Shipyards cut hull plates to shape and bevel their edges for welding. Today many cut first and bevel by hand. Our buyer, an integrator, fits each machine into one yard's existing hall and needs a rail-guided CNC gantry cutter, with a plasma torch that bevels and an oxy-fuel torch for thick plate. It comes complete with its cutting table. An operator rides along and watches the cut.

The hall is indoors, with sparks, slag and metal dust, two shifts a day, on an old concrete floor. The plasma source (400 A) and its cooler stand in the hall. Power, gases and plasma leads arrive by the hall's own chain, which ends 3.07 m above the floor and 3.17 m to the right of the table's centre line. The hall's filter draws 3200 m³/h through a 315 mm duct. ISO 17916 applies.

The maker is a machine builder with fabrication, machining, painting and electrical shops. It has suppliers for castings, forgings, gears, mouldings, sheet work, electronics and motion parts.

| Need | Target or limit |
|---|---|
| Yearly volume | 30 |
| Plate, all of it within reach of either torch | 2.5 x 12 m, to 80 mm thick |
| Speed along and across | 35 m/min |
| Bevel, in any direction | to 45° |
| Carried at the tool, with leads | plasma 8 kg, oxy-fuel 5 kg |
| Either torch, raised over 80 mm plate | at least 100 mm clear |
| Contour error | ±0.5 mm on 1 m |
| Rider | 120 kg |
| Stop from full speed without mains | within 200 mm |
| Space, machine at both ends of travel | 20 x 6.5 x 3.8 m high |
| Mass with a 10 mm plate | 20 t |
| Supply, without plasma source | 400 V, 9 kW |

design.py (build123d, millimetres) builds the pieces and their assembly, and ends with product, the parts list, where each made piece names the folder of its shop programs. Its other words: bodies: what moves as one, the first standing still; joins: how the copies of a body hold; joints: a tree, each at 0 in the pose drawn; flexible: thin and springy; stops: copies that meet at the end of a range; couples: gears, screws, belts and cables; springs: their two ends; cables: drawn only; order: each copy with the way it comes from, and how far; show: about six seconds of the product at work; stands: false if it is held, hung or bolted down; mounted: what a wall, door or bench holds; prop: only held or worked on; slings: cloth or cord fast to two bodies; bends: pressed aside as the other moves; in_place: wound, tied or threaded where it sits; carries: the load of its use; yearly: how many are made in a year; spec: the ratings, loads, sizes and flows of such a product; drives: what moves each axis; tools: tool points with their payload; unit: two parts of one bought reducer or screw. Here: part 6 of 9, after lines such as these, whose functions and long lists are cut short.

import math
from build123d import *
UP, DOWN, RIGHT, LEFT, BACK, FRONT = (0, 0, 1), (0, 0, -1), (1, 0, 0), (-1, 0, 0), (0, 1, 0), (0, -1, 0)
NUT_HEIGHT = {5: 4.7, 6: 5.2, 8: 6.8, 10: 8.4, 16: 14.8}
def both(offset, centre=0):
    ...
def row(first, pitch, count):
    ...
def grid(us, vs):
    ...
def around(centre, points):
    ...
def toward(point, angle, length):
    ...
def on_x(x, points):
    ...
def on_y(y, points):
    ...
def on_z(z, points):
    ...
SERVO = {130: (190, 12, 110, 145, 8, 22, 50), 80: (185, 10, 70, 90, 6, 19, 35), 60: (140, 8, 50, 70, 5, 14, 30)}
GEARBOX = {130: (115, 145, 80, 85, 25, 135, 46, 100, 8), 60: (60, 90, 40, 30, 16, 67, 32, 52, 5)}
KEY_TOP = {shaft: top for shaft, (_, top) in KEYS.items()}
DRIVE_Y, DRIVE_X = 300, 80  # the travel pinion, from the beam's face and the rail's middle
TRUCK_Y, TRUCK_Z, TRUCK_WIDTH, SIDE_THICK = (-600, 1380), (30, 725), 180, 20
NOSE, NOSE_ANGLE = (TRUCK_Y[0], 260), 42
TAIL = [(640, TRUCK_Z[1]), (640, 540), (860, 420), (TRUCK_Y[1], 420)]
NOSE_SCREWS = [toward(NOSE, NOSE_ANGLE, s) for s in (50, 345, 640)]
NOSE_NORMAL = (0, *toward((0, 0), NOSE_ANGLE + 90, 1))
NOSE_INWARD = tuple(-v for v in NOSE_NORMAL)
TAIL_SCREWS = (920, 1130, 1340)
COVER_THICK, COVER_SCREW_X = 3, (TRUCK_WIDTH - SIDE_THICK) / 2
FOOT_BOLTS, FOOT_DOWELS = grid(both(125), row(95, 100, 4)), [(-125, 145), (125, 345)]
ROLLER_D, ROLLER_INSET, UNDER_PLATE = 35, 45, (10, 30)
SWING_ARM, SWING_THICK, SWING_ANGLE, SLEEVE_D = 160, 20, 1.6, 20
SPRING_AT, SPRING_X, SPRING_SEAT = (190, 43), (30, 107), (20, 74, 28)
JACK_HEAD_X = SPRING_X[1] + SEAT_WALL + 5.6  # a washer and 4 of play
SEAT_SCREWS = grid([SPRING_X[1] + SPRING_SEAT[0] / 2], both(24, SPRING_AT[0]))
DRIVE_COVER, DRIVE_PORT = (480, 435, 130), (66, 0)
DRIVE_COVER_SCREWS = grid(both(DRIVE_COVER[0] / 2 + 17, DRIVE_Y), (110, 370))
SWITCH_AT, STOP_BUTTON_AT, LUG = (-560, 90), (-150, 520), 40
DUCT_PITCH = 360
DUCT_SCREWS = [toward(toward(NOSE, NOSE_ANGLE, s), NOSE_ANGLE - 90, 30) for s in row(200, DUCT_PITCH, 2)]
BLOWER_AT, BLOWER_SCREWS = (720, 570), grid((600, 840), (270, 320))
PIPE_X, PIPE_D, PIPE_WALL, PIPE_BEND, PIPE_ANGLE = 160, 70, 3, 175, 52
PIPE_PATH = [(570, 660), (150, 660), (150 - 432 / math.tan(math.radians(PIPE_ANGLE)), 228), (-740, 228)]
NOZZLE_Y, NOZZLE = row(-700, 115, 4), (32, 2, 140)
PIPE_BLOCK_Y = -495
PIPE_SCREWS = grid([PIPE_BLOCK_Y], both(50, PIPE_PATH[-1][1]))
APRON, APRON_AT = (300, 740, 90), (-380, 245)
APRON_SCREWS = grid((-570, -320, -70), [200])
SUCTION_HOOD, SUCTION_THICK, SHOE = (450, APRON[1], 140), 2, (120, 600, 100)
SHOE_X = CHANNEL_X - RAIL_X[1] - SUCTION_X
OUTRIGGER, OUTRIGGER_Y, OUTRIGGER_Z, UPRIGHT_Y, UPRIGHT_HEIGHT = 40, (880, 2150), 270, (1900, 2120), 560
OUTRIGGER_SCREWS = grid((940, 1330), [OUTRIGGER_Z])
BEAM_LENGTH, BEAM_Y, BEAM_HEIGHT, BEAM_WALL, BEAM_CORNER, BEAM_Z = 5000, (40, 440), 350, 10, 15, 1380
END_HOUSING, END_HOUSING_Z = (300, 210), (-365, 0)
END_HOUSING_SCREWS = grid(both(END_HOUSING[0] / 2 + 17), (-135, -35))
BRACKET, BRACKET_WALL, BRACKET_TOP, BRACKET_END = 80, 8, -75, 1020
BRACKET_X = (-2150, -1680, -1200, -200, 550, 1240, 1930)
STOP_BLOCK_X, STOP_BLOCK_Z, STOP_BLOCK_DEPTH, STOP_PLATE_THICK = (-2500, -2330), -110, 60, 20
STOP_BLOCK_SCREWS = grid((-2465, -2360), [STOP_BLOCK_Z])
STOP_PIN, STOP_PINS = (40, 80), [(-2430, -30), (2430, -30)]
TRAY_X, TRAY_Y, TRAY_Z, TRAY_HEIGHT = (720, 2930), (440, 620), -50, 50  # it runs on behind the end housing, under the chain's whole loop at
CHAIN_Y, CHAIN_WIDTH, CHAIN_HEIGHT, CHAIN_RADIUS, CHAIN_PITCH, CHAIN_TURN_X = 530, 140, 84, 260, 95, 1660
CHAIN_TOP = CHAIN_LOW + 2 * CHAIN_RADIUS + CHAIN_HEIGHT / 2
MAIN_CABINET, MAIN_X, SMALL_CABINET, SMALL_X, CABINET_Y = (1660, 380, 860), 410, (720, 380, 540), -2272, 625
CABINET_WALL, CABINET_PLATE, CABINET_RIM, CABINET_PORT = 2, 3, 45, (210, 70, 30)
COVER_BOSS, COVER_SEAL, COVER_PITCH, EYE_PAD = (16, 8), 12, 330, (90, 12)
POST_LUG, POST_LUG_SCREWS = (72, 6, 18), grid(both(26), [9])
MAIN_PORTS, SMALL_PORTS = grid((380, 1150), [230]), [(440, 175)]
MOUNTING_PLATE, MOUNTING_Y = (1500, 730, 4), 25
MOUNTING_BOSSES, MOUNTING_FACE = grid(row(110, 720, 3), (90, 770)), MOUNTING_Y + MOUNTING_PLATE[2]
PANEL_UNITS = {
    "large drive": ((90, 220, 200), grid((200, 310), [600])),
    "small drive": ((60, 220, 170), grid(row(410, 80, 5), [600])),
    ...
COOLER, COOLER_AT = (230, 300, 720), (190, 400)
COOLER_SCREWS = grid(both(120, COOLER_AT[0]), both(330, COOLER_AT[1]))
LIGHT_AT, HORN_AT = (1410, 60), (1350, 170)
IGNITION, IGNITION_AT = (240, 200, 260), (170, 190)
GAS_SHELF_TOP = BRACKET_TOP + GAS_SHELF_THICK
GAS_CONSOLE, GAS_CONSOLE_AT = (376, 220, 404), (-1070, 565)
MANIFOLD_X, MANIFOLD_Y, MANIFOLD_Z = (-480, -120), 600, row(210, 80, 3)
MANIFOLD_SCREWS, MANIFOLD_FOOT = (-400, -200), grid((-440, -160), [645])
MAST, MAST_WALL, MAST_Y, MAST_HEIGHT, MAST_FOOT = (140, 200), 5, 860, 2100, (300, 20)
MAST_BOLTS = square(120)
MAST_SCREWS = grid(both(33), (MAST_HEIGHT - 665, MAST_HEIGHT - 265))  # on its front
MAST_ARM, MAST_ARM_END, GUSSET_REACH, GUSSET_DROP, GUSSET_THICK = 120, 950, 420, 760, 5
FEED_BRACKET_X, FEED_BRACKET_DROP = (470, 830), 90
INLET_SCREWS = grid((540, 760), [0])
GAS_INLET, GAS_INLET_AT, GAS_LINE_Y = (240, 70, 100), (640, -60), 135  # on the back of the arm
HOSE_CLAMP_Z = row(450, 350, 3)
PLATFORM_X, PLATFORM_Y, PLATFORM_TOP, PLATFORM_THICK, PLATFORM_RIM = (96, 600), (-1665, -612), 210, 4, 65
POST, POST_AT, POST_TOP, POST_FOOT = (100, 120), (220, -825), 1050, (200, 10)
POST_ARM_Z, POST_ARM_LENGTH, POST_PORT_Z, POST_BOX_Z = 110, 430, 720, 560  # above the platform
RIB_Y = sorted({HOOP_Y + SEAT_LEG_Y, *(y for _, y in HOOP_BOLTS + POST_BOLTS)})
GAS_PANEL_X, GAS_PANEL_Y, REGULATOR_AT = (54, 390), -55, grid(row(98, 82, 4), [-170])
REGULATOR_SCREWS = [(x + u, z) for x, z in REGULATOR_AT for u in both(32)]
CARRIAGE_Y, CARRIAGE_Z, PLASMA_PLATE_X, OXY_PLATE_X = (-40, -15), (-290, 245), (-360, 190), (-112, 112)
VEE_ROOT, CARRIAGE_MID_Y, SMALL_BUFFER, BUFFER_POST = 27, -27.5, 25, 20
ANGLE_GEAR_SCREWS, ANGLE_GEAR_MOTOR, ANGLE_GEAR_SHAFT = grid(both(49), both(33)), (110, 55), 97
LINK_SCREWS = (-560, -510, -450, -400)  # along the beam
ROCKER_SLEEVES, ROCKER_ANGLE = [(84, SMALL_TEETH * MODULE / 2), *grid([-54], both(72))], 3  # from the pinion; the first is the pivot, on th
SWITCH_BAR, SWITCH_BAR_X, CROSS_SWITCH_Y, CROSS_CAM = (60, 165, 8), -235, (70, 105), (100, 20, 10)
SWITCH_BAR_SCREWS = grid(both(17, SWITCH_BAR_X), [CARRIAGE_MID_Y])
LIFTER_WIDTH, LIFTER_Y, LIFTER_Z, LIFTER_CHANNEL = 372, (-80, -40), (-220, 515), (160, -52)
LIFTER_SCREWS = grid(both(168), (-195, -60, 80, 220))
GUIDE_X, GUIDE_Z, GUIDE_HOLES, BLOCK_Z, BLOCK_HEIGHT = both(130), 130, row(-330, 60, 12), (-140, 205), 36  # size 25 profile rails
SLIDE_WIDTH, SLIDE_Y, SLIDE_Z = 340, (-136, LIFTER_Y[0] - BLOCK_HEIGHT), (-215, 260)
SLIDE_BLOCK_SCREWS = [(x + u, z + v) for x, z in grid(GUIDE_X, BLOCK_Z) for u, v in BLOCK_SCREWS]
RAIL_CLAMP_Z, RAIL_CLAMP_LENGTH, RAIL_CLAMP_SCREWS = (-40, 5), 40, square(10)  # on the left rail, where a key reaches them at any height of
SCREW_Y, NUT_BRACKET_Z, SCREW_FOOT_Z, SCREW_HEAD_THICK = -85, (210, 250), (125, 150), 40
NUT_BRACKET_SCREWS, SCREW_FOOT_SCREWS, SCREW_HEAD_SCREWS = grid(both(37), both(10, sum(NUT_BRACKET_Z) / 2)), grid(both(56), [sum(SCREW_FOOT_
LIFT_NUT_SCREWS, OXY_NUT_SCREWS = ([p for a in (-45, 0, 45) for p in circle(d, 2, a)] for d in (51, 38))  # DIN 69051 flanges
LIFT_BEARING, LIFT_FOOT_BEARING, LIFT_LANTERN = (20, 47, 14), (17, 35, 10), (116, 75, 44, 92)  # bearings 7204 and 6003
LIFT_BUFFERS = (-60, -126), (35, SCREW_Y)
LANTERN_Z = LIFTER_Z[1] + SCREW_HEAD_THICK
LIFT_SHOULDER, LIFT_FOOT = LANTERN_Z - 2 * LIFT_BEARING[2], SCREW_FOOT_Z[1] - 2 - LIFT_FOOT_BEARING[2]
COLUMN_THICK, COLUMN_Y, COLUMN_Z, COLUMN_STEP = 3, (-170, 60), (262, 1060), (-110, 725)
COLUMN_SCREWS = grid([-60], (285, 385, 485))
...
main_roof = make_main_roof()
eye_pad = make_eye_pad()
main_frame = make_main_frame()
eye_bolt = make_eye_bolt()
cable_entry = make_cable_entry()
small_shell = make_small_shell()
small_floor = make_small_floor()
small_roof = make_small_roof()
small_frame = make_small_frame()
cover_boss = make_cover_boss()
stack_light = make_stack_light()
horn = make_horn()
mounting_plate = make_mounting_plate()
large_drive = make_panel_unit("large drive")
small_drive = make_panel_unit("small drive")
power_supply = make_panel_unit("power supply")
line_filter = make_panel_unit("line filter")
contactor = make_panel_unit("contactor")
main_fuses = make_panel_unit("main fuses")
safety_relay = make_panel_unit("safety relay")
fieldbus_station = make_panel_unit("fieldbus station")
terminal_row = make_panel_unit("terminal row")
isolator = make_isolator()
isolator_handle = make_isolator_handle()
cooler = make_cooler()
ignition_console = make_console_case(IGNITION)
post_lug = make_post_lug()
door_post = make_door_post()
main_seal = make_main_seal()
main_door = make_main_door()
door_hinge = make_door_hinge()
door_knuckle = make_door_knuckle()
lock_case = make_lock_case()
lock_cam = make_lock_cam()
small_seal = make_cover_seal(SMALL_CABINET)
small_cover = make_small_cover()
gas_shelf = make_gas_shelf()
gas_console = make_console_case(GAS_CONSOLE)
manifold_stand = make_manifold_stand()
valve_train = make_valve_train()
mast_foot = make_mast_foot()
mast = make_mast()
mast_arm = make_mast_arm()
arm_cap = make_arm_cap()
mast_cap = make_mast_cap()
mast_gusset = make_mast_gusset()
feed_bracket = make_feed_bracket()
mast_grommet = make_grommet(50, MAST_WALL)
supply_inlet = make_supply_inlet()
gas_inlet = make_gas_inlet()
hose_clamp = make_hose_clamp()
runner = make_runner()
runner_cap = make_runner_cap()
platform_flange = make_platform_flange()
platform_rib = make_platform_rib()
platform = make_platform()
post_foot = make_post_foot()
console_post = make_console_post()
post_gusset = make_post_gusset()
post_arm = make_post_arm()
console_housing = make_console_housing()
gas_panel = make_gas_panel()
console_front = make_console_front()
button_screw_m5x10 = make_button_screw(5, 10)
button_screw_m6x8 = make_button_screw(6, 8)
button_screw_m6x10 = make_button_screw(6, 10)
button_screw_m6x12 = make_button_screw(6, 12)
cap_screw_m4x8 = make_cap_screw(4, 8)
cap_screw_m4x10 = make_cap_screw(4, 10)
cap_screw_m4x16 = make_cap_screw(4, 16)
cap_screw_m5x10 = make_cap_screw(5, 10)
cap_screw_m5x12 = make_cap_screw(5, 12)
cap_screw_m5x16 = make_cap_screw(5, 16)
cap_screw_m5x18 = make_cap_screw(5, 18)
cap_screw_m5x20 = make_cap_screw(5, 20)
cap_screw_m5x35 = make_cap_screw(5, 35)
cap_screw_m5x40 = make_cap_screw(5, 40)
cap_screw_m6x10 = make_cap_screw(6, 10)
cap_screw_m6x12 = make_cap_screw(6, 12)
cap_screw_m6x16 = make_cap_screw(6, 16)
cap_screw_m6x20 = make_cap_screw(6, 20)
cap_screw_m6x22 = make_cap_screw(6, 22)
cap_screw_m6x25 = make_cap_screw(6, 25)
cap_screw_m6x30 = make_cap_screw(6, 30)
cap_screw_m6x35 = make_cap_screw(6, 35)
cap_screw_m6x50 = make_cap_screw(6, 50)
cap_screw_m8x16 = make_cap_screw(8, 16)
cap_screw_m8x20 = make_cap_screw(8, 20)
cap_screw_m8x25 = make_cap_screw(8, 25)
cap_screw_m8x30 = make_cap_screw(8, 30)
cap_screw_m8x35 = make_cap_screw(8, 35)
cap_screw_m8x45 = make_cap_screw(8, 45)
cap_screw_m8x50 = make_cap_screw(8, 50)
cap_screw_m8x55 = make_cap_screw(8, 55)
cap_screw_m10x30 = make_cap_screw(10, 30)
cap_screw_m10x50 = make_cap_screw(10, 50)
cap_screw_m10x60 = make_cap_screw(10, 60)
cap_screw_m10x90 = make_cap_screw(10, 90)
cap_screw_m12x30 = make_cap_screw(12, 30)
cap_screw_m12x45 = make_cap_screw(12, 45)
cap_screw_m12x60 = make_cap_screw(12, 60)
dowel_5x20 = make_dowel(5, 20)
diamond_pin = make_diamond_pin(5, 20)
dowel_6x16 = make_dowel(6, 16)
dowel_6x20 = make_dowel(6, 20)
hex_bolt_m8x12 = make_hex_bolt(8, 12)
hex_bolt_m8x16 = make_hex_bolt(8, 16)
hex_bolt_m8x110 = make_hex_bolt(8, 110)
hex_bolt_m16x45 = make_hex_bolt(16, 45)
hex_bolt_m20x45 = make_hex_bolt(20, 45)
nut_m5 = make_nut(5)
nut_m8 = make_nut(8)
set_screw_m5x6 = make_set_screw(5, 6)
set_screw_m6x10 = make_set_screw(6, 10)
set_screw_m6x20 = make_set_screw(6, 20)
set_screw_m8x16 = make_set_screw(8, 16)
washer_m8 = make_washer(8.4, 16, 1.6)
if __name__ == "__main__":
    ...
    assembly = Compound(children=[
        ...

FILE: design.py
        OXY_SCREW * Pos(0, 0, OXY_SHOULDER) * oxy_bearing_outer,  # Oxy bearing outer-2
        OXY_SCREW * Pos(0, 0, OXY_SHOULDER) * oxy_bearing_inner,  # Oxy bearing inner-2
        OXY_SCREW * Pos(0, 0, OXY_SHOULDER + OXY_BEARING[2]) * oxy_bearing_outer,  # Oxy bearing outer-3
        OXY_SCREW * Pos(0, 0, OXY_SHOULDER + OXY_BEARING[2]) * oxy_bearing_inner,  # Oxy bearing inner-3
        OXY_SCREW * Pos(0, 0, OXY_TOP) * oxy_locknut,  # Oxy locknut-1
        OXY_SCREW * Pos(0, 0, OXY_TOP + 9) * oxy_coupling,  # Oxy coupling-1
        *[place * spline_nut for place in SPLINE_NUTS],  # Spline nut
        *[place * cap_screw_m6x20 for place in driven(SPLINE_NUTS, on_z(SPLINE_NUT[2] - 6, SPLINE_SCREWS), DOWN)],  # Cap screw M6x20
        RAM * spline_shaft,  # Spline shaft-1
        *[place * set_screw_m8x16 for place in driven(RAM, [(RAM_D / 2 + 14, 0, z) for z in both(7, sum(YOKE_Z) / 2)], LEFT)],  # Set screw M8x16
        OXY_SCREW * Pos(0, 0, OXY_TOP) * oxy_lantern,  # Oxy lantern-1
        *[place * cap_screw_m5x40 for place in driven(OXY_SCREW, on_z(OXY_TOP + OXY_LANTERN[1] - 25, lantern_screws(OXY_LANTERN)), DOWN)],  # Cap screw M5x40
        OXY_MOTOR * small_servo,  # Small servo-1
        OXY_MOTOR * HALF_TURN * small_rotor,  # Small rotor-1
        *[place * cap_screw_m5x18 for place in driven(OXY_MOTOR, on_z(SERVO[60][1], servo_screws(60)), DOWN)],  # Cap screw M5x18
        OXY * oxy_cover,  # Oxy cover-1
        *[place * button_screw_m5x10 for place in driven(OXY, on_x(-OXY_DECK[0] / 2 - 2, OXY_COVER_SCREWS), RIGHT)],  # Button screw M5x10
        *[place * button_screw_m5x10 for place in driven(OXY, on_x(OXY_DECK[0] / 2 + 2, OXY_COVER_SCREWS), LEFT)],  # Button screw M5x10
        BEAM * Pos(0, CARRIAGE_MID_Y, CARRIAGE_Z[1]) * link_bar,  # Link bar-1
        *[place * cap_screw_m8x25 for place in driven(BEAM, on_z(CARRIAGE_Z[1] + 12, grid(LINK_SCREWS, [CARRIAGE_MID_Y])), DOWN)],  # Cap screw M8x25
        # Beam on the trucks
        *[place * hex_bolt_m20x45 for place in driven(TRUCKS, on_z(TRUCK_Z[1], FOOT_BOLTS), UP)],  # Hex bolt M20x45
        BEAM * Pos(0, BEAM_Y[0], STOP_BLOCK_Z) * stop_block,  # Stop block-1
        BEAM * Pos(0, BEAM_Y[0] - STOP_BLOCK_DEPTH, STOP_BLOCK_Z) * stop_plate,  # Stop plate-1
        *[place * cap_screw_m10x90 for place in driven(BEAM, on_y(BEAM_Y[0] - STOP_BLOCK_DEPTH - STOP_PLATE_THICK, STOP_BLOCK_SCREWS), BACK)],  # Cap screw M10x90
        *[place * stop_pin for place in driven(BEAM, on_y(BEAM_Y[0], STOP_PINS), BACK)],  # Stop pin
        *[place * cap_screw_m10x90 for place in driven(BEAM, on_y(BEAM_Y[0] - STOP_PIN[1], STOP_PINS), BACK)],  # Cap screw M10x90
        BEAM_END * end_housing,  # End housing-1
        BEAM_END * Pos(0, 0, END_HOUSING_Z[1]) * end_lid,  # End lid-1
        *[place * button_screw_m6x10 for place in driven(BEAM_END, on_x(DRIVE_COVER_THICK, END_HOUSING_SCREWS), LEFT)],  # Button screw M6x10
        # Covers and fittings on the trucks
        *[place * nose_cover for place in TRUCKS],  # Nose cover
        *[place * button_screw_m6x12 for place in driven(TRUCKS, [Vector(x, y, z) + Vector(NOSE_NORMAL) * COVER_THICK for x in both(COVER_SCREW_X) for y, z in NOSE_SCREWS], NOSE_INWARD)],  # Button screw M6x12
        *[place * tail_cover for place in TRUCKS],  # Tail cover
        *[place * button_screw_m6x12 for place in driven(TRUCKS, on_z(TAIL[-1][1] + COVER_THICK, grid(both(COVER_SCREW_X), TAIL_SCREWS)), DOWN)],  # Button screw M6x12
        *[place * drive_cover for place in DRIVE_COVERS],  # Drive cover
        *[place * drive_lid for place in at(DRIVE_COVERS, [(0, 0, DRIVE_COVER[1])])],  # Drive lid
        *[place * button_screw_m6x12 for place in driven(DRIVE_COVERS, on_x(DRIVE_COVER_THICK, around((-DRIVE_Y, 0), DRIVE_COVER_SCREWS)), LEFT)],  # Button screw M6x12
        *[place * lid_grommet for place in driven(DRIVE_COVERS, [(*DRIVE_PORT, DRIVE_COVER[1] + DRIVE_COVER_THICK)], DOWN)],  # Lid grommet
        LEFT_TRUCK * Pos(-TRUCK_WIDTH / 2, *toward(DUCT_SCREWS[0], NOSE_ANGLE, DUCT_PITCH / 2)) * Rot(NOSE_ANGLE, 0, 0) * facing(LEFT) * truck_duct,  # Truck duct-1
        *[place * cap_screw_m6x16 for place in driven(LEFT_TRUCK, on_x(-TRUCK_WIDTH / 2 - 2, DUCT_SCREWS), RIGHT)],  # Cap screw M6x16
        SWITCH * limit_switch,  # Limit switch-1
        *[place * cap_screw_m5x16 for place in driven(SWITCH, on_z(4, lugs(27)), DOWN)],  # Cap screw M5x16
        *[place * stop_button for place in STOP_BUTTONS],  # Stop button
        *[place * cap_screw_m6x16 for place in driven(STOP_BUTTONS, on_z(4, lugs(LUG + 8)), DOWN)],  # Cap screw M6x16
        LEFT_TRUCK * Pos(TRUCK_WIDTH / 2, *BLOWER_AT) * blower,  # Blower-1
        *[place * cap_screw_m8x25 for place in driven(LEFT_TRUCK, on_x(TRUCK_WIDTH / 2 + 8, BLOWER_SCREWS), LEFT)],  # Cap screw M8x25
        LEFT_TRUCK * Pos(PIPE_X, 0, 0) * air_pipe,  # Air pipe-1
        *[place * air_nozzle for place in at(LEFT_TRUCK, on_x(PIPE_X + 26, grid(NOZZLE_Y, [PIPE_PATH[-1][1]])))],  # Air nozzle
        LEFT_TRUCK * Pos(PIPE_X, *PIPE_PATH[-1]) * pipe_cap,  # Pipe cap-1
        LEFT_TRUCK * Pos(TRUCK_WIDTH / 2, PIPE_BLOCK_Y, PIPE_PATH[-1][1]) * pipe_block,  # Pipe block-1
        *[place * cap_screw_m8x50 for place in driven(LEFT_TRUCK, on_x(PIPE_X - PIPE_D / 2, PIPE_SCREWS), LEFT)],  # Cap screw M8x50
        RIGHT_TRUCK * Pos(-TRUCK_WIDTH / 2, *APRON_AT) * spatter_apron,  # Spatter apron-1
        SUCTION * suction_hood,  # Suction hood-1
        SUCTION * Pos(0, 0, -SUCTION_HOOD[2]) * suction_floor,  # Suction floor-1
        SUCTION * Pos(SHOE_X, 0, -SUCTION_HOOD[2] - SUCTION_THICK) * suction_shoe,  # Suction shoe-1
        *[place * cap_screw_m8x20 for place in driven(RIGHT_TRUCK, on_x(-TRUCK_WIDTH / 2 - 3, APRON_SCREWS), RIGHT)],  # Cap screw M8x20
        RIGHT_TRUCK * Pos(-(TRUCK_WIDTH + OUTRIGGER) / 2, 0, OUTRIGGER_Z) * outrigger,  # Outrigger-1
        *[place * upright for place in at(RIGHT_TRUCK, on_x(-(TRUCK_WIDTH + OUTRIGGER) / 2, grid(UPRIGHT_Y, [OUTRIGGER_Z + OUTRIGGER / 2])))],  # Upright
        *[place * small_plug for place in driven(RIGHT_TRUCK, on_x(-(TRUCK_WIDTH + OUTRIGGER) / 2, grid(UPRIGHT_Y, [OUTRIGGER_Z + OUTRIGGER / 2 + UPRIGHT_HEIGHT])), DOWN)],  # Small plug
        *[place * small_plug for place in driven(RIGHT_TRUCK, [(-(TRUCK_WIDTH + OUTRIGGER) / 2, OUTRIGGER_Y[0], OUTRIGGER_Z)], BACK)],  # Small plug
        *[place * small_plug for place in driven(RIGHT_TRUCK, [(-(TRUCK_WIDTH + OUTRIGGER) / 2, OUTRIGGER_Y[1], OUTRIGGER_Z)], FRONT)],  # Small plug
        *[place * cap_screw_m8x20 for place in driven(RIGHT_TRUCK, on_x(-TRUCK_WIDTH / 2 - 3, OUTRIGGER_SCREWS), RIGHT)],  # Cap screw M8x20
        *[place * large_plug for place in driven(BEAM, on_y(BRACKET_END, grid(BRACKET_X, [BRACKET_TOP - BRACKET / 2])), FRONT)],  # Large plug
        # Cross drive
        CROSS_GEAR * cross_gearbox,  # Cross gearbox-1
        CROSS_GEAR * cross_output,  # Cross output-1
        CROSS_GEAR * Location(ANGLE_GEAR_INPUT) * cross_input,  # Cross input-1
        CROSS_GEAR * Pos(0, 0, -ANGLE_GEAR_SHAFT) * cross_pinion,  # Cross pinion-1
        *[place * set_screw_m5x6 for place in driven(CROSS_GEAR, [(KEY_TOP[16] + 6, 0, 27 - ANGLE_GEAR_SHAFT)], LEFT)],  # Set screw M5x6
        CROSS_MOTOR * middle_servo,  # Middle servo-1
        CROSS_MOTOR * Rot(0, 0, 90) * middle_rotor,  # Middle rotor-1
        *[place * cap_screw_m6x20 for place in driven(CROSS_MOTOR, on_z(SERVO[80][1], servo_screws(80)), DOWN)],  # Cap screw M6x20
        *[place * cap_screw_m6x25 for place in driven(CROSS_GEAR, on_z(10, ANGLE_GEAR_SCREWS), DOWN)],  # Cap screw M6x25
        *[place * swing_sleeve for place in at(ROCKER, on_z(0, ROCKER_SLEEVES))],  # Swing sleeve
        *[place * cap_screw_m12x45 for place in driven(ROCKER, on_z(SWING_THICK + 6.1, ROCKER_SLEEVES), DOWN)],  # Cap screw M12x45
        ROCKER * rocker,  # Rocker-1
        ROCKER_SEAT * Pos(SPRING_X[0], *SPRING_AT) * facing(RIGHT) * mesh_spring,  # Mesh spring-3
        ROCKER_SEAT * Pos(SPRING_X[1], SPRING_AT[0], UNDER_PLATE[1]) * spring_seat,  # Spring seat-3
        *[place * washer_m8 for place in driven(ROCKER_SEAT, [(JACK_HEAD_X, *SPRING_AT)], RIGHT)],  # Washer M8
        *[place * hex_bolt_m8x110 for place in driven(ROCKER_SEAT, [(JACK_HEAD_X, *SPRING_AT)], LEFT)],  # Hex bolt M8x110
        *[place * cap_screw_m8x45 for place in driven(ROCKER_SEAT, on_z(UNDER_PLATE[1] + SPRING_SEAT[2], SEAT_SCREWS), DOWN)],  # Cap screw M8x45
        PLASMA * Pos(0, 0, CARRIAGE_Z[1]) * switch_bar,  # Switch bar-1
        *[place * cap_screw_m8x20 for place in driven(PLASMA, on_z(CARRIAGE_Z[1] + SWITCH_BAR[2], SWITCH_BAR_SCREWS), DOWN)],  # Cap screw M8x20
        *[place * cross_switch for place in CROSS_SWITCHES],  # Cross switch
        # Plasma lift
        PLASMA * lifter_body,  # Lifter body-1
        *[place * profile_rail for place in at(PLASMA, on_y(LIFTER_Y[0], grid(GUIDE_X, [GUIDE_Z])))],  # Profile rail
        *[place * cap_screw_m6x25 for place in driven(PLASMA, on_y(LIFTER_Y[0] - 13, GUIDE_SCREWS), BACK)],  # Cap screw M6x25
        *[place * guide_block for place in at(PLASMA, on_y(LIFTER_Y[0], grid(GUIDE_X, BLOCK_Z)))],  # Guide block
        *[place * rail_clamp for place in at(PLASMA, on_y(LIFTER_Y[0], grid(GUIDE_X[:1], RAIL_CLAMP_Z)))],  # Rail clamp
        LIFT_SCREW * Pos(0, 0, SCREW_FOOT_Z[0]) * screw_foot,  # Screw foot-1
        *[place * cap_screw_m8x50 for place in driven(PLASMA, on_y(SCREW_Y - 7, SCREW_FOOT_SCREWS), BACK)],  # Cap screw M8x50
        *[place * small_buffer for place in driven(PLASMA, [(*LIFT_BUFFERS[1], SCREW_FOOT_Z[1])], DOWN)],  # Small buffer
        LIFT_SCREW * Pos(0, 0, LIFT_FOOT) * foot_bearing_outer,  # Foot bearing outer-1
        LIFT_SCREW * Pos(0, 0, LIFT_FOOT) * foot_bearing_inner,  # Foot bearing inner-1
        LIFT_SCREW * Pos(0, 0, NUT_BRACKET_Z[0]) * nut_bracket,  # Nut bracket-1
        LIFT_SCREW * lift_screw,  # Lift screw-1
        LIFT_SCREW * Pos(0, 0, NUT_BRACKET_Z[1]) * lift_nut,  # Lift nut-1
        *[place * cap_screw_m6x20 for place in driven(LIFT_SCREW, on_z(NUT_BRACKET_Z[1] + 10, LIFT_NUT_SCREWS), DOWN)],  # Cap screw M6x20
        LIFT_SCREW * Pos(0, 0, LIFTER_Z[1]) * screw_head,  # Screw head-1
        *[place * cap_screw_m8x45 for place in driven(PLASMA, on_z(LANTERN_Z - 10, SCREW_HEAD_SCREWS), DOWN)],  # Cap screw M8x45
        *[place * small_buffer for place in driven(PLASMA, [(*LIFT_BUFFERS[0], LIFTER_Z[1])], UP)],  # Small buffer
        LIFT_SCREW * Pos(0, 0, LIFT_SHOULDER) * thrust_bearing_outer,  # Thrust bearing outer-1

        LIFT_SCREW * Pos(0, 0, LIFT_SHOULDER) * thrust_bearing_inner,  # Thrust bearing inner-1
        LIFT_SCREW * Pos(0, 0, LIFT_SHOULDER + LIFT_BEARING[2]) * thrust_bearing_outer,  # Thrust bearing outer-2
        LIFT_SCREW * Pos(0, 0, LIFT_SHOULDER + LIFT_BEARING[2]) * thrust_bearing_inner,  # Thrust bearing inner-2
        LIFT_SCREW * Pos(0, 0, LANTERN_Z) * lift_locknut,  # Lift locknut-1
        LIFT_SCREW * Pos(0, 0, LANTERN_Z + 13) * lift_coupling,  # Lift coupling-1
        LIFT_SCREW * Pos(0, 0, LANTERN_Z) * lift_lantern,  # Lift lantern-1
        *[place * cap_screw_m6x50 for place in driven(LIFT_SCREW, on_z(LANTERN_Z + LIFT_LANTERN[1] - 37, lantern_screws(LIFT_LANTERN)), DOWN)],  # Cap screw M6x50
        LIFT_MOTOR * middle_servo,  # Middle servo-2
        LIFT_MOTOR * Rot(0, 0, -90) * middle_rotor,  # Middle rotor-2
        *[place * cap_screw_m6x22 for place in driven(LIFT_MOTOR, on_z(SERVO[80][1], servo_screws(80)), DOWN)],  # Cap screw M6x22
        *[place * cap_screw_m10x50 for place in driven(PLASMA, on_y(LIFTER_Y[0] + 11, LIFTER_SCREWS), BACK)],  # Cap screw M10x50
        *[place * lift_switch for place in LIFT_SWITCHES],  # Lift switch
        *[place * cap_screw_m4x10 for place in driven(LIFT_SWITCHES, on_z(4, lugs(22)), DOWN)],  # Cap screw M4x10
        PLASMA * slide_plate,  # Slide plate-1
        *[place * cap_screw_m6x20 for place in driven(PLASMA, on_y(SLIDE_Y[0] + 7, SLIDE_BLOCK_SCREWS), BACK)],  # Cap screw M6x20
        *[place * cap_screw_m8x25 for place in driven(PLASMA, on_y(SLIDE_Y[0] + 9, NUT_BRACKET_SCREWS), BACK)],  # Cap screw M8x25
        # Column
        PLASMA * column,  # Column-1
        *[place * weld_nut_m6 for place in driven(PLASMA, on_y(COLUMN_Y[1] - COLUMN_THICK, METERING_SCREWS), BACK)],  # Weld nut M6
        *[place * weld_nut_m5 for place in driven(PLASMA, on_x(LIFTER_WIDTH / 2, HATCH_SCREWS), RIGHT)],  # Weld nut M5
        PLASMA * column_cap,  # Column cap-1
        *[place * weld_nut_m6 for place in driven(PLASMA, on_y(COLUMN_Y[0] + COLUMN_THICK, CYLINDER_SCREWS), FRONT)],  # Weld nut M6
        *[place * weld_nut_m6 for place in driven(PLASMA, on_z(COLUMN_Z[1] - COLUMN_THICK, lug_screws(LEAD_CLAMP_AT, 52)), UP)],  # Weld nut M6
        *[place * weld_nut_m5 for place in driven(PLASMA, on_y(COLUMN_Y[0] + COLUMN_THICK, lug_screws(COLUMN_REGULATOR, 32)), FRONT)],  # Weld nut M5
        *[place * weld_nut_m5 for place in driven(PLASMA, on_y(COLUMN_Y[0] + COLUMN_THICK, BELLOWS_HEAD_SCREWS), FRONT)],  # Weld nut M5
        PLASMA * Pos(0, COLUMN_Y[1], CHAIN_TOP + DRIVER / 2) * driver_pad,  # Driver pad-1
        PLASMA * Pos(0, 0, CHAIN_TOP) * chain_driver,  # Chain driver-1
        PLASMA * Pos(-COLUMN_HALF, *FIXED_EAR) * Rot(90, 0, 0) * chain_ear,  # Chain ear-1
        PLASMA * Pos(*PLASMA_BOX_AT) * box_plate,  # Box plate-1
        *[place * button_screw_m6x12 for place in driven(PLASMA, on_x(-COLUMN_HALF, COLUMN_SCREWS), RIGHT)],  # Button screw M6x12
        *[place * button_screw_m6x12 for place in driven(PLASMA, on_x(COLUMN_HALF, COLUMN_SCREWS), LEFT)],  # Button screw M6x12
        *[place * driver_plug for place in driven(PLASMA, [(0, DRIVER_END, CHAIN_TOP + DRIVER / 2)], FRONT)],  # Driver plug
        *[place * column_grommet for place in driven(PLASMA, on_y(COLUMN_Y[1], [COLUMN_PORT]), FRONT)],  # Column grommet
        PLASMA * Pos(COLUMN_HALF, 0, 0) * column_hatch,  # Column hatch-1
        *[place * button_screw_m5x10 for place in driven(PLASMA, on_x(COLUMN_HALF + COLUMN_THICK, HATCH_SCREWS), LEFT)],  # Button screw M5x10
        PLASMA * Pos(METERING_AT[0], COLUMN_Y[1], METERING_AT[1]) * facing(BACK) * metering_console,  # Metering console-1
        *[place * cap_screw_m6x12 for place in driven(PLASMA, on_y(COLUMN_Y[1] + 4, METERING_SCREWS), FRONT)],  # Cap screw M6x12
        PLASMA * Pos(COLUMN_REGULATOR[0], COLUMN_Y[0], COLUMN_REGULATOR[1]) * facing(FRONT) * regulator,  # Regulator-1
        *[place * cap_screw_m5x12 for place in driven(PLASMA, on_y(COLUMN_Y[0] - 4, lug_screws(COLUMN_REGULATOR, 32)), BACK)],  # Cap screw M5x12
        PLASMA * Pos(*LEAD_CLAMP_AT, COLUMN_Z[1]) * lead_clamp,  # Lead clamp-1
        *[place * cap_screw_m6x12 for place in driven(PLASMA, on_z(COLUMN_Z[1] + 4, lug_screws(LEAD_CLAMP_AT, 52)), DOWN)],  # Cap screw M6x12
        OXY * box_post,  # Box post-1
        *[place * cap_screw_m8x20 for place in driven(OXY, on_z(CARRIAGE_Z[1] + 5, BOX_POST_SCREWS), DOWN)],  # Cap screw M8x20
        BOXES[0] * black_box,  # Black box-1
        BOXES[1] * grey_box,  # Grey box-1
        *[place * cap_screw_m5x10 for place in driven(BOXES, on_z(4, JUNCTION_FEET), DOWN)],  # Cap screw M5x10
        BOXES[0] * Pos(0, 0, BOARD_Z) * sensor_board,  # Sensor board-1
        *[place * cap_screw_m4x8 for place in driven(BOXES[0], on_z(BOARD_Z + BOARD[2], BOARD_SCREWS), DOWN)],  # Cap screw M4x8
        BOXES[0] * Pos(0, 0, JUNCTION_BOX[2]) * black_lid,  # Black lid-1
        BOXES[1] * Pos(0, 0, JUNCTION_BOX[2]) * grey_lid,  # Grey lid-1
        *[place * cap_screw_m5x20 for place in driven(BOXES, on_z(JUNCTION_BOX[2] + JUNCTION_LID - 6, JUNCTION_LID_SCREWS), DOWN)],  # Cap screw M5x20
        # Bevel head
        HEAD * shelf,  # Shelf-1
        HEAD * guard_rim,  # Guard rim-1
        HEAD * Pos(0, SHELF_BACK, 0) * shelf_back,  # Shelf back-1
        *[place * shelf_gusset for place in at(HEAD, on_z(0, grid(both(SHELF_GUSSET_X), [SHELF_BACK])))],  # Shelf gusset
        *[place * shelf_wing for place in [HEAD * Pos(0, WING_Y, 0) * turn for turn in (Location(), HALF_TURN)]],  # Shelf wing
        HEAD * Pos(CYLINDER_AT[0], SHELF_BACK, SHELF_PLATE_Z[1]) * rod_lug,  # Rod lug-1
        PLASMA * Pos(-COLUMN_HALF, *MOVING_EAR) * chain_ear,  # Chain ear-2
        HEAD * button_plate,  # Button plate-1
        *[place * cap_screw_m10x30 for place in driven(PLASMA, on_y(SLIDE_Y[0] - SHELF_PLATE[1], SHELF_BOLTS), BACK)],  # Cap screw M10x30
        PLASMA * Pos(*CYLINDER_AT, 0) * balance_cylinder,  # Balance cylinder-1
        PLASMA * Pos(*CYLINDER_AT, 0) * cylinder_rod,  # Cylinder rod-1
        PLASMA * Pos(*CYLINDER_AT, ROD_LUG_Z) * rod_joint,  # Rod joint-1
        PLASMA * lift_bellows,  # Lift bellows-1
        *[place * button_screw_m5x10 for place in driven(PLASMA, on_y(COLUMN_Y[0] - 3, BELLOWS_HEAD_SCREWS), BACK)],  # Button screw M5x10
        *[place * cap_screw_m5x12 for place in driven(PLASMA, on_z(SLIDE_Z[1] + 3, BELLOWS_FOOT_SCREWS), DOWN)],  # Cap screw M5x12
        *[place * cap_screw_m6x16 for place in driven(PLASMA, on_y(COLUMN_Y[0] - 6, CYLINDER_SCREWS), BACK)],  # Cap screw M6x16
        PLASMA * Pos(-COLUMN_HALF - EAR[1], 0, 0) * lift_chain,  # Lift chain-1
        *[place * cap_screw_m5x10 for place in driven(PLASMA, on_x(-COLUMN_HALF - EAR[1] - 4, LIFT_CHAIN_SCREWS[:2]), RIGHT)],  # Cap screw M5x10
        *[place * cap_screw_m5x10 for place in driven(PLASMA, on_x(-COLUMN_HALF - EAR[1] - 4, LIFT_CHAIN_SCREWS[2:]), RIGHT)],  # Cap screw M5x10
        HEAD * Pos(*BUTTON_BOX_AT) * button_box,  # Button box-1
        *[place * cap_screw_m5x16 for place in driven(HEAD, on_x(BUTTON_BOX_AT[0] - 6, BUTTON_BOX_SCREWS), RIGHT)],  # Cap screw M5x16
        HEAD * Pos(*BALANCER_POST_AT, 0) * Rot(0, 0, BALANCER_ANGLE) * balancer_post,  # Balancer post-1
        *[place * cap_screw_m12x30 for place in driven(HEAD, [(*BALANCER_POST_AT, -SHELF_THICK)], UP)],  # Cap screw M12x30
        HEAD * head_plate,  # Head plate-1
        HEAD * Pos(0, 0, RING_GEAR_Z[2]) * slew_inner,  # Slew inner-1
        HEAD * Pos(0, 0, RING_GEAR_Z[2]) * slew_outer,  # Slew outer-1
        *[place * cap_screw_m8x30 for place in driven(HEAD, on_z(RING_GEAR_Z[2] + 9, SLEW_OUTER), UP)],  # Cap screw M8x30
        ROTATOR_GEAR * rotator_gearbox,  # Rotator gearbox-1
        ROTATOR_SHAFT * rotator_output,  # Rotator output-1
        ROTATOR_GEAR * rotator_input,  # Rotator input-1
        *[place * cap_screw_m5x20 for place in driven(HEAD, on_z(8, rotator_screws()), UP)],  # Cap screw M5x20
        ROTATOR_SHAFT * Pos(0, 0, -GEARBOX[60][5]) * rotator_pinion,  # Rotator pinion-1
        *[place * set_screw_m5x6 for place in driven(ROTATOR_SHAFT, [(KEY_TOP[16] + 6, 0, 27 - GEARBOX[60][5])], LEFT)],  # Set screw M5x6
        ROTATOR_MOTOR * small_servo,  # Small servo-2
        ROTATOR_MOTOR * Rot(0, 0, -90) * small_rotor,  # Small rotor-2
        *[place * cap_screw_m5x16 for place in driven(ROTATOR_MOTOR, on_z(SERVO[60][1], servo_screws(60)), DOWN)],  # Cap screw M5x16
        HEAD * spindle,  # Spindle-1
        HEAD * Pos(0, 0, RING_GEAR_Z[0]) * ring_gear,  # Ring gear-1
        *[place * cap_screw_m8x55 for place in driven(HEAD, on_z(SLEW_SEAT - 9, SLEW_INNER), DOWN)],  # Cap screw M8x55
        *[place * cap_screw_m8x30 for place in driven(HEAD, on_z(HEAD_PLATE[2], HEAD_PLATE_SCREWS), DOWN)],  # Cap screw M8x30
        HEAD * Pos(0, 0, HEAD_PLATE[2]) * lead_flange,  # Lead flange-1
        HEAD * Pos(0, 0, HEAD_PLATE[2] + LEAD_FLANGE[1]) * lead_guide,  # Lead guide-1
        *[place * cap_screw_m6x20 for place in driven(HEAD, on_z(HEAD_PLATE[2] + LEAD_FLANGE[1], LEAD_SCREWS), DOWN)],  # Cap screw M6x20
        *[place * lead_collar for place in at(HEAD, [(0, 0, z) for z in LEAD_COLLAR_Z])],  # Lead collar
        *[place * set_screw_m6x10 for place in driven(HEAD, [(0, -LEAD_GUIDE[0] / 2 - 10, z + LEAD_COLLAR[1] / 2) for z in LEAD_COLLAR_Z], BACK)],  # Set screw M6x10
        *[place * guide_bush for place in driven(HEAD, [(0, 0, HEAD_PLATE[2] + LEAD_FLANGE[1] + LEAD_GUIDE[1])], DOWN)],  # Guide bush
        *[place * pillar for place in driven(HEAD, on_z(-SHELF_THICK, PILLARS), UP)],  # Pillar
        HEAD * Pos(0, 0, DISH_Z) * spatter_dish,  # Spatter dish-1
        *[place * button_screw_m6x12 for place in driven(HEAD, on_z(DISH_Z, PILLARS), UP)],  # Button screw M6x12
        BALANCER_ARM * balancer_arm,  # Balancer arm-1
        ARM_CORNER * corner_bracket,  # Corner bracket-1
        *[place * cap_screw_m8x55 for place in CORNER_BOLTS],  # Cap screw M8x55
        *[place * nut_m8 for place in at(CORNER_BOLTS, [(0, 0, -CORNER[2] - PROFILE - NUT_HEIGHT[8])])],  # Nut M8
        *[place * cap_screw_m12x60 for place in driven(BALANCER_ARM, [(0, 0, PROFILE / 2)], DOWN)],  # Cap screw M12x60
        BALANCER_ARM * Pos(BALANCER_REACH, 0, -PROFILE / 2) * Rot(0, 0, -BALANCER_ANGLE) * balancer,  # Balancer-1
        *[place * cap_screw_m10x60 for place in driven(BALANCER_ARM, [(BALANCER_REACH, 0, PROFILE / 2)], DOWN)],  # Cap screw M10x60
        # Skew arm and plasma torch
        REDUCER * tilt_plate,  # Tilt plate-1
        REDUCER * circular_spline,  # Circular spline-1
        REDUCER * flexspline,  # Flexspline-1
        REDUCER * wave_generator,  # Wave generator-1
        *[place * cap_screw_m5x35 for place in driven(REDUCER, on_z(-20, REDUCER_SCREWS), UP)],  # Cap screw M5x35
        TILT_MOTOR * small_servo,  # Small servo-3
        TILT_MOTOR * Rot(0, 0, 90) * small_rotor,  # Small rotor-3
        *[place * cap_screw_m5x20 for place in driven(TILT_MOTOR, on_z(SERVO[60][1], servo_screws(60)), DOWN)],  # Cap screw M5x20
        *[place * arm_cheek for place in at(POINT, [(x, 0, 0) for x in both((TILT_PLATE[0] + CHEEK_THICK) / 2)])],  # Arm cheek
        *[place * dowel_6x20 for place in at(POINT, [p for x in both(TILT_PLATE[0] / 2, -10) for p in on_x(x, CHEEK_DOWELS)], facing(RIGHT))],  # Dowel 6x20
        *[place * dowel_6x20 for place in at(POINT, on_z(ARM_TOP - ARM_PLATE - 10, ARM_DOWELS))],  # Dowel 6x20
        *[place * cap_screw_m6x25 for place in driven(POINT, on_x(-TILT_PLATE[0] / 2 - CHEEK_THICK, CHEEK_SCREWS), RIGHT)],  # Cap screw M6x25
        *[place * cap_screw_m6x25 for place in driven(POINT, on_x(TILT_PLATE[0] / 2 + CHEEK_THICK, CHEEK_SCREWS), LEFT)],  # Cap screw M6x25
        POINT * Pos(0, 0, ARM_TOP) * arm_plate,  # Arm plate-1
        *[place * cap_screw_m6x20 for place in driven(POINT, on_z(ARM_TOP - 7, ARM_SCREWS), DOWN)],  # Cap screw M6x20
        POINT * arm_shield,  # Arm shield-1
        *[place * button_screw_m5x10 for place in driven(POINT, on_y(ARM_BACK[1][0] + 1.5, SHIELD_SCREWS), FRONT)],  # Button screw M5x10
        *[place * cap_screw_m8x30 for place in driven(POINT, on_z(ARM_TOP - ARM_PLATE, SPINDLE_SCREWS), UP)],  # Cap screw M8x30
        POINT * torch_arm,  # Torch arm-1
        OUTPUT_PINS[0] * dowel_5x20,  # Dowel 5x20-1
        OUTPUT_PINS[1] * diamond_pin,  # Diamond pin-1
        *[place * dowel_6x16 for place in at(BREAKAWAY, on_z(-8, SEAT_DOWELS))],  # Dowel 6x16
        HEAD * Pos(0, 0, SPINDLE_Z[0] - 6) * lead_liner,  # Lead liner-1
        *[place * cap_screw_m6x30 for place in driven(POINT, on_tilt(OUTPUT_AT - 20, OUTPUT_SCREWS), TILT_AXIS)],  # Cap screw M6x30
        BREAKAWAY * breakaway_seat,  # Breakaway seat-1
        BREAKAWAY * Pos(0, 0, MAGNET_FLOOR) * pot_magnet,  # Pot magnet-1
        *[place * cap_screw_m8x30 for place in driven(BREAKAWAY, [(0, 0, MAGNET_FLOOR + 6)], DOWN)],  # Cap screw M8x30
        *[place * vee_pin for place in [BREAKAWAY * Rot(0, 0, a) * Pos(BREAKAWAY_CIRCLE / 2, 0, SEAT_FACE) for a in row(90, 120, 3)]],  # Vee pin
        *[place * collision_sensor for place in driven(BREAKAWAY, on_z(0, CRASH_SENSORS), UP)],  # Collision sensor
        POINT * Pos(0, 0, CLAMP_Z) * torch_clamp,  # Torch clamp-1
        BREAKAWAY * Pos(0, 0, CONE_FACE) * breakaway_cone,  # Breakaway cone-1
        *[place * ball_pin for place in at(BREAKAWAY, on_z(CONE_FACE, BALLS))],  # Ball pin
        *[place * dowel_6x20 for place in at(BREAKAWAY, on_z(CONE_FACE + 2, CLAMP_DOWELS))],  # Dowel 6x20
        *[place * cap_screw_m6x20 for place in driven(BREAKAWAY, on_z(CONE_FACE + 7, CLAMP_BACK_SCREWS), UP)],  # Cap screw M6x20
        POINT * plasma_torch,  # Plasma torch-1
        POINT * Pos(0, 0, CLAMP_Z) * torch_cap,  # Torch cap-1
        *[place * cap_screw_m6x35 for place in driven(POINT, on_y(-18, grid(both(CLAMP_SCREW_X), both(14, CLAMP_Z))), BACK)],  # Cap screw M6x35
        # Oxy-fuel torch
        OXY_CLAMPS[0] * oxy_arm,  # Oxy arm-1
        *[place * cap_screw_m8x35 for place in driven(OXY, on_z(RAM_Z[0] - OXY_ARM[1] + 10, RAM_SCREWS), UP)],  # Cap screw M8x35
        OXY_TORCH * oxy_torch,  # Oxy torch-1
        OXY_CLAMPS[1] * tool_bar,  # Tool bar-1
        *[place * oxy_cap for place in OXY_CLAMPS],  # Oxy cap
        *[place * cap_screw_m6x30 for place in driven(OXY_CLAMPS, on_y(-18, grid(OXY_CLAMP_X, [OXY_ARM[1] / 2])), BACK)],  # Cap screw M6x30
        OXY_TORCH * Pos(TOOL_X[1], TOOL_Y, 0) * pilot_burner,  # Pilot burner-1
        OXY_TORCH * Pos(TOOL_X[0], TOOL_Y, 0) * height_sensor,  # Height sensor-1
        *[place * set_screw_m6x20 for place in driven(OXY_CLAMPS[1], [(TOOL_X[0] - TOOL_D / 2 - 20, TOOL_Y, OXY_ARM[1] / 2)], RIGHT)],  # Set screw M6x20
        *[place * set_screw_m6x20 for place in driven(OXY_CLAMPS[1], [(TOOL_X[1] + TOOL_D / 2 + 20, TOOL_Y, OXY_ARM[1] / 2)], LEFT)],  # Set screw M6x20
        RAM * Pos(0, 0, OXY_TOP + SPLINE_NUT[2]) * bellows,  # Bellows-1
        RAM * Pos(0, 0, RAM_Z[0]) * ram_bellows,  # Ram bellows-1
        OXY * Pos(0, 0, RAM_Z[1]) * valve_plate,  # Valve plate-1
        *[place * cap_screw_m8x20 for place in driven(OXY, on_z(RAM_Z[1] + VALVE_PLATE - 8.5, RAM_SCREWS), DOWN)],  # Cap screw M8x20
        OXY * Pos(0, 0, RAM_Z[1] + VALVE_PLATE) * valve_block,  # Valve block-1
        *[place * cap_screw_m6x16 for place in driven(OXY, on_z(RAM_Z[1] + VALVE_PLATE + 6, VALVE_SCREWS), DOWN)],  # Cap screw M6x16
        OXY * Pos(*HOSE_ARM_AT, RAM_Z[1] + VALVE_PLATE) * Rot(0, 0, HOSE_ARM_ANGLE) * hose_arm,  # Hose arm-1
        *[place * cap_screw_m6x30 for place in driven(OXY, on_z(RAM_Z[1] + VALVE_PLATE + 20, HOSE_ARM_SCREWS), DOWN)],  # Cap screw M6x30
        # Cabinets and gas equipment
        BEAM * Pos(0, CHAIN_Y, 0) * drag_chain,  # Drag chain-1
        *[place * cap_screw_m8x16 for place in driven(BEAM, on_z(TRAY_Z, grid([TRAY_X[0] + 70], CHAIN_SCREWS)), UP)],  # Cap screw M8x16
        *[place * cap_screw_m8x20 for place in driven(PLASMA, on_z(CHAIN_TOP - 10, grid([0], CHAIN_SCREWS)), UP)],  # Cap screw M8x20
        MAIN * main_shell,  # Main shell-1
        *[place * mounting_boss for place in at(MAIN, on_y(CABINET_WALL, MOUNTING_BOSSES))],  # Mounting boss
        MAIN * main_floor,  # Main floor-1
        FLOOR_EARTHS[0] * earth_stud,  # Earth stud-2
        MAIN * Pos(0, 0, MAIN_CABINET[2] - CABINET_PLATE) * main_roof,  # Main roof-1
        *[place * eye_pad for place in at(MAIN, on_z(MAIN_CABINET[2] - CABINET_PLATE, eye_bolts(MAIN_CABINET)))],  # Eye pad
        MAIN * Pos(0, MAIN_CABINET[1], 0) * main_frame,  # Main frame-1
        *[place * eye_bolt for place in driven(MAIN, on_z(MAIN_CABINET[2], eye_bolts(MAIN_CABINET)), DOWN)],  # Eye bolt
        *[place * cable_entry for place in at(MAIN, on_z(CABINET_PLATE, MAIN_PORTS))],  # Cable entry
        *[place * hex_bolt_m8x12 for place in driven(MAIN, on_z(CABINET_PLATE, floor_screws(MAIN_CABINET, MAIN_X)), DOWN)],  # Hex bolt M8x12
        SMALL * small_shell,  # Small shell-1
        SMALL * small_floor,  # Small floor-1
        FLOOR_EARTHS[1] * earth_stud,  # Earth stud-3
        *[place * weld_nut_m6 for place in driven(SMALL, on_z(0, IGNITION_SCREWS), UP)],  # Weld nut M6
        SMALL * Pos(0, 0, SMALL_CABINET[2] - CABINET_PLATE) * small_roof,  # Small roof-1
        *[place * eye_pad for place in at(SMALL, on_z(SMALL_CABINET[2] - CABINET_PLATE, eye_bolts(SMALL_CABINET)))],  # Eye pad
        SMALL * Pos(0, SMALL_CABINET[1], 0) * small_frame,  # Small frame-1
        *[place * cover_boss for place in at(SMALL, on_y(SMALL_CABINET[1] + CABINET_PLATE, cover_screws(SMALL_CABINET)))],  # Cover boss
        *[place * eye_bolt for place in driven(SMALL, on_z(SMALL_CABINET[2], eye_bolts(SMALL_CABINET)), DOWN)],  # Eye bolt
        *[place * cable_entry for place in at(SMALL, on_z(CABINET_PLATE, SMALL_PORTS))],  # Cable entry
        *[place * hex_bolt_m8x12 for place in driven(SMALL, on_z(CABINET_PLATE, floor_screws(SMALL_CABINET, SMALL_X)), DOWN)],  # Hex bolt M8x12
        MAIN * Pos(*LIGHT_AT, MAIN_CABINET[2]) * stack_light,  # Stack light-1
        MAIN * Pos(*HORN_AT, MAIN_CABINET[2]) * horn,  # Horn-1
        *[place * cap_screw_m5x12 for place in driven(MAIN, on_z(MAIN_CABINET[2] + 4, ROOF_SCREWS), DOWN)],  # Cap screw M5x12
        *[place * nut_m5 for place in driven(MAIN, on_z(MAIN_CABINET[2] - CABINET_PLATE, ROOF_SCREWS), UP)],  # Nut M5
        MAIN * Pos(0, MOUNTING_Y, 0) * mounting_plate,  # Mounting plate-1

        *[place * large_drive for place in at(MAIN, on_y(MOUNTING_FACE, PANEL_UNITS["large drive"][1]))],  # Large drive
        *[place * small_drive for place in at(MAIN, on_y(MOUNTING_FACE, PANEL_UNITS["small drive"][1]))],  # Small drive
        *[place * power_supply for place in at(MAIN, on_y(MOUNTING_FACE, PANEL_UNITS["power supply"][1]))],  # Power supply
        *[place * line_filter for place in at(MAIN, on_y(MOUNTING_FACE, PANEL_UNITS["line filter"][1]))],  # Line filter
        *[place * contactor for place in at(MAIN, on_y(MOUNTING_FACE, PANEL_UNITS["contactor"][1]))],  # Contactor
        *[place * main_fuses for place in at(MAIN, on_y(MOUNTING_FACE, PANEL_UNITS["main fuses"][1]))],  # Main fuses
        *[place * safety_relay for place in at(MAIN, on_y(MOUNTING_FACE, PANEL_UNITS["safety relay"][1]))],  # Safety relay
        *[place * fieldbus_station for place in at(MAIN, on_y(MOUNTING_FACE, PANEL_UNITS["fieldbus station"][1]))],  # Fieldbus station
        *[place * terminal_row for place in at(MAIN, on_y(MOUNTING_FACE, PANEL_UNITS["terminal row"][1]))],  # Terminal row
        *[place * cap_screw_m4x8 for place in driven(MAIN, on_y(MOUNTING_FACE + 4, unit_screws(*PANEL_UNITS)), FRONT)],  # Cap screw M4x8
        *[place * cap_screw_m8x16 for place in driven(MAIN, on_y(MOUNTING_FACE, MOUNTING_BOSSES), FRONT)],  # Cap screw M8x16
        ISOLATOR * isolator,  # Isolator-1
        ISOLATOR * Pos(0, 0, -CABINET_WALL) * facing(DOWN) * isolator_handle,  # Isolator handle-1
        *[place * cap_screw_m4x16 for place in driven(ISOLATOR, on_z(-CABINET_WALL - 6, lugs(24)), UP)],  # Cap screw M4x16
        MAIN * Pos(0, *COOLER_AT) * cooler,  # Cooler-1
        *[place * hex_bolt_m8x12 for place in driven(MAIN, on_x(CABINET_WALL, COOLER_SCREWS), LEFT)],  # Hex bolt M8x12
        SMALL * Pos(*IGNITION_AT, CABINET_PLATE) * ignition_console,  # Ignition console-1
        *[place * cap_screw_m6x12 for place in driven(SMALL, on_z(CABINET_PLATE + 4, IGNITION_SCREWS), DOWN)],  # Cap screw M6x12
        *[place * post_lug for place in POST_LUGS],  # Post lug
        DOOR_MIDDLE * door_post,  # Door post-1
        *[place * button_screw_m5x10 for place in driven(POST_LUGS, on_y(CABINET_PLATE, POST_LUG_SCREWS), FRONT)],  # Button screw M5x10
        *[place * main_seal for place in DOORS],  # Main seal
        *[place * main_door for place in DOORS],  # Main door
        *[place * door_hinge for place in DOOR_HINGES],  # Door hinge
        *[place * door_knuckle for place in DOOR_HINGES],  # Door knuckle
        *[place * lock_case for place in LOCKS],  # Lock case
        *[place * lock_cam for place in LOCKS],  # Lock cam
        *[place * earth_stud for place in DOOR_EARTHS],  # Earth stud
        COVER * Pos(0, 1.5 - COVER_SEAL, 0) * small_seal,  # Small seal-1
        COVER * small_cover,  # Small cover-1
        COVER_EARTH * earth_stud,  # Earth stud-6
        *[place * earth_stud for place in TRACK_EARTHS],  # Earth stud
        *[place * button_screw_m6x8 for place in driven(COVER, on_y(CABINET_WALL, cover_screws(SMALL_CABINET)), FRONT)],  # Button screw M6x8
        BEAM * Pos(0, 0, BRACKET_TOP) * gas_shelf,  # Gas shelf-1
        *[place * hex_bolt_m8x16 for place in driven(BEAM, on_z(GAS_SHELF_TOP, GAS_SHELF_SCREWS), DOWN)],  # Hex bolt M8x16
        BEAM * Pos(*GAS_CONSOLE_AT, GAS_SHELF_TOP) * gas_console,  # Gas console-1
        *[place * cap_screw_m6x10 for place in driven(BEAM, on_z(GAS_SHELF_TOP + 4, GAS_CONSOLE_SCREWS), DOWN)],  # Cap screw M6x10
        BEAM * manifold_stand,  # Manifold stand-1
        *[place * valve_train for place in at(BEAM, on_y(MANIFOLD_Y, grid([0], MANIFOLD_Z)))],  # Valve train
        *[place * cap_screw_m6x16 for place in driven(BEAM, on_y(MANIFOLD_Y + 4, grid(MANIFOLD_SCREWS, MANIFOLD_Z)), FRONT)],  # Cap screw M6x16
        *[place * cap_screw_m6x10 for place in driven(BEAM, on_z(GAS_SHELF_TOP + 4, MANIFOLD_FOOT), DOWN)],  # Cap screw M6x10
        # Mast
        MAST_BASE * mast_foot,  # Mast foot-1
        MAST_BASE * mast,  # Mast-1
        *[place * hex_bolt_m8x12 for place in driven(MAST_BASE, on_y(-MAST[1] / 2, MAST_SCREWS), BACK)],  # Hex bolt M8x12
        MAST_BASE * Pos(0, 0, MAST_TOP) * mast_arm,  # Mast arm-1
        MAST_BASE * Pos(MAST_ARM_END, 0, MAST_TOP) * arm_cap,  # Arm cap-1
        MAST_BASE * Pos(0, 0, MAST_TOP) * mast_cap,  # Mast cap-1
        *[place * mast_gusset for place in at(MAST_BASE, on_z(MAST_HEIGHT, grid([0], both((MAST[1] + GUSSET_THICK) / 2))))],  # Mast gusset
        FEED * feed_bracket,  # Feed bracket-1
        *[place * hex_bolt_m16x45 for place in driven(MAST_BASE, on_z(MAST_FOOT[1], MAST_BOLTS), DOWN)],  # Hex bolt M16x45
        *[place * mast_grommet for place in driven(MAST_BASE, MAST_INLETS, LEFT)],  # Mast grommet
        *[place * mast_grommet for place in driven(MAST_BASE, MAST_OUTLETS, FRONT)],  # Mast grommet
        FEED * supply_inlet,  # Supply inlet-1
        GAS_FEED * gas_inlet,  # Gas inlet-1
        *[place * cap_screw_m6x10 for place in driven(GAS_FEED, on_z(4, lugs(GAS_INLET[0] / 2 + 12)), DOWN)],  # Cap screw M6x10
        *[place * hose_clamp for place in at(MAST_BASE, on_y(MAST[1] / 2, grid([0], HOSE_CLAMP_Z)))],  # Hose clamp
        *[place * cap_screw_m6x16 for place in driven(FEED, on_z(-FEED_BRACKET_DROP, INLET_SCREWS), UP)],  # Cap screw M6x16
        # Platform and console
        RIGHT_TRUCK * runner,  # Runner-1
        RIGHT_TRUCK * runner_cap,  # Runner cap-1
        RIGHT_TRUCK * platform_flange,  # Platform flange-1
        *[place * platform_rib for place in at(RIGHT_TRUCK, on_z(PLATFORM_UNDER, grid([0], RIB_Y)))],  # Platform rib
        RIGHT_TRUCK * Pos(0, 0, PLATFORM_TOP) * platform,  # Platform-1
        POST_BASE * post_foot,  # Post foot-1
        POST_BASE * console_post,  # Console post-1
        *[place * post_gusset for place in [POST_BASE * turn * Pos(0, -POST[1] / 2, POST_FOOT[1]) for turn in (Location(), HALF_TURN)]],  # Post gusset
        POST_BASE * Pos(0, POST[1] / 2, POST_ARM_Z) * post_arm,  # Post arm-1
        CONSOLE * console_housing,  # Console housing-1
        CONSOLE * gas_panel,  # Gas panel-1
        *[place * weld_nut_m5 for place in driven(CONSOLE, on_y(GAS_PANEL_Y + 3, REGULATOR_SCREWS), FRONT)],  # Weld nut M5
        CONSOLE * console_front,  # Console front-1
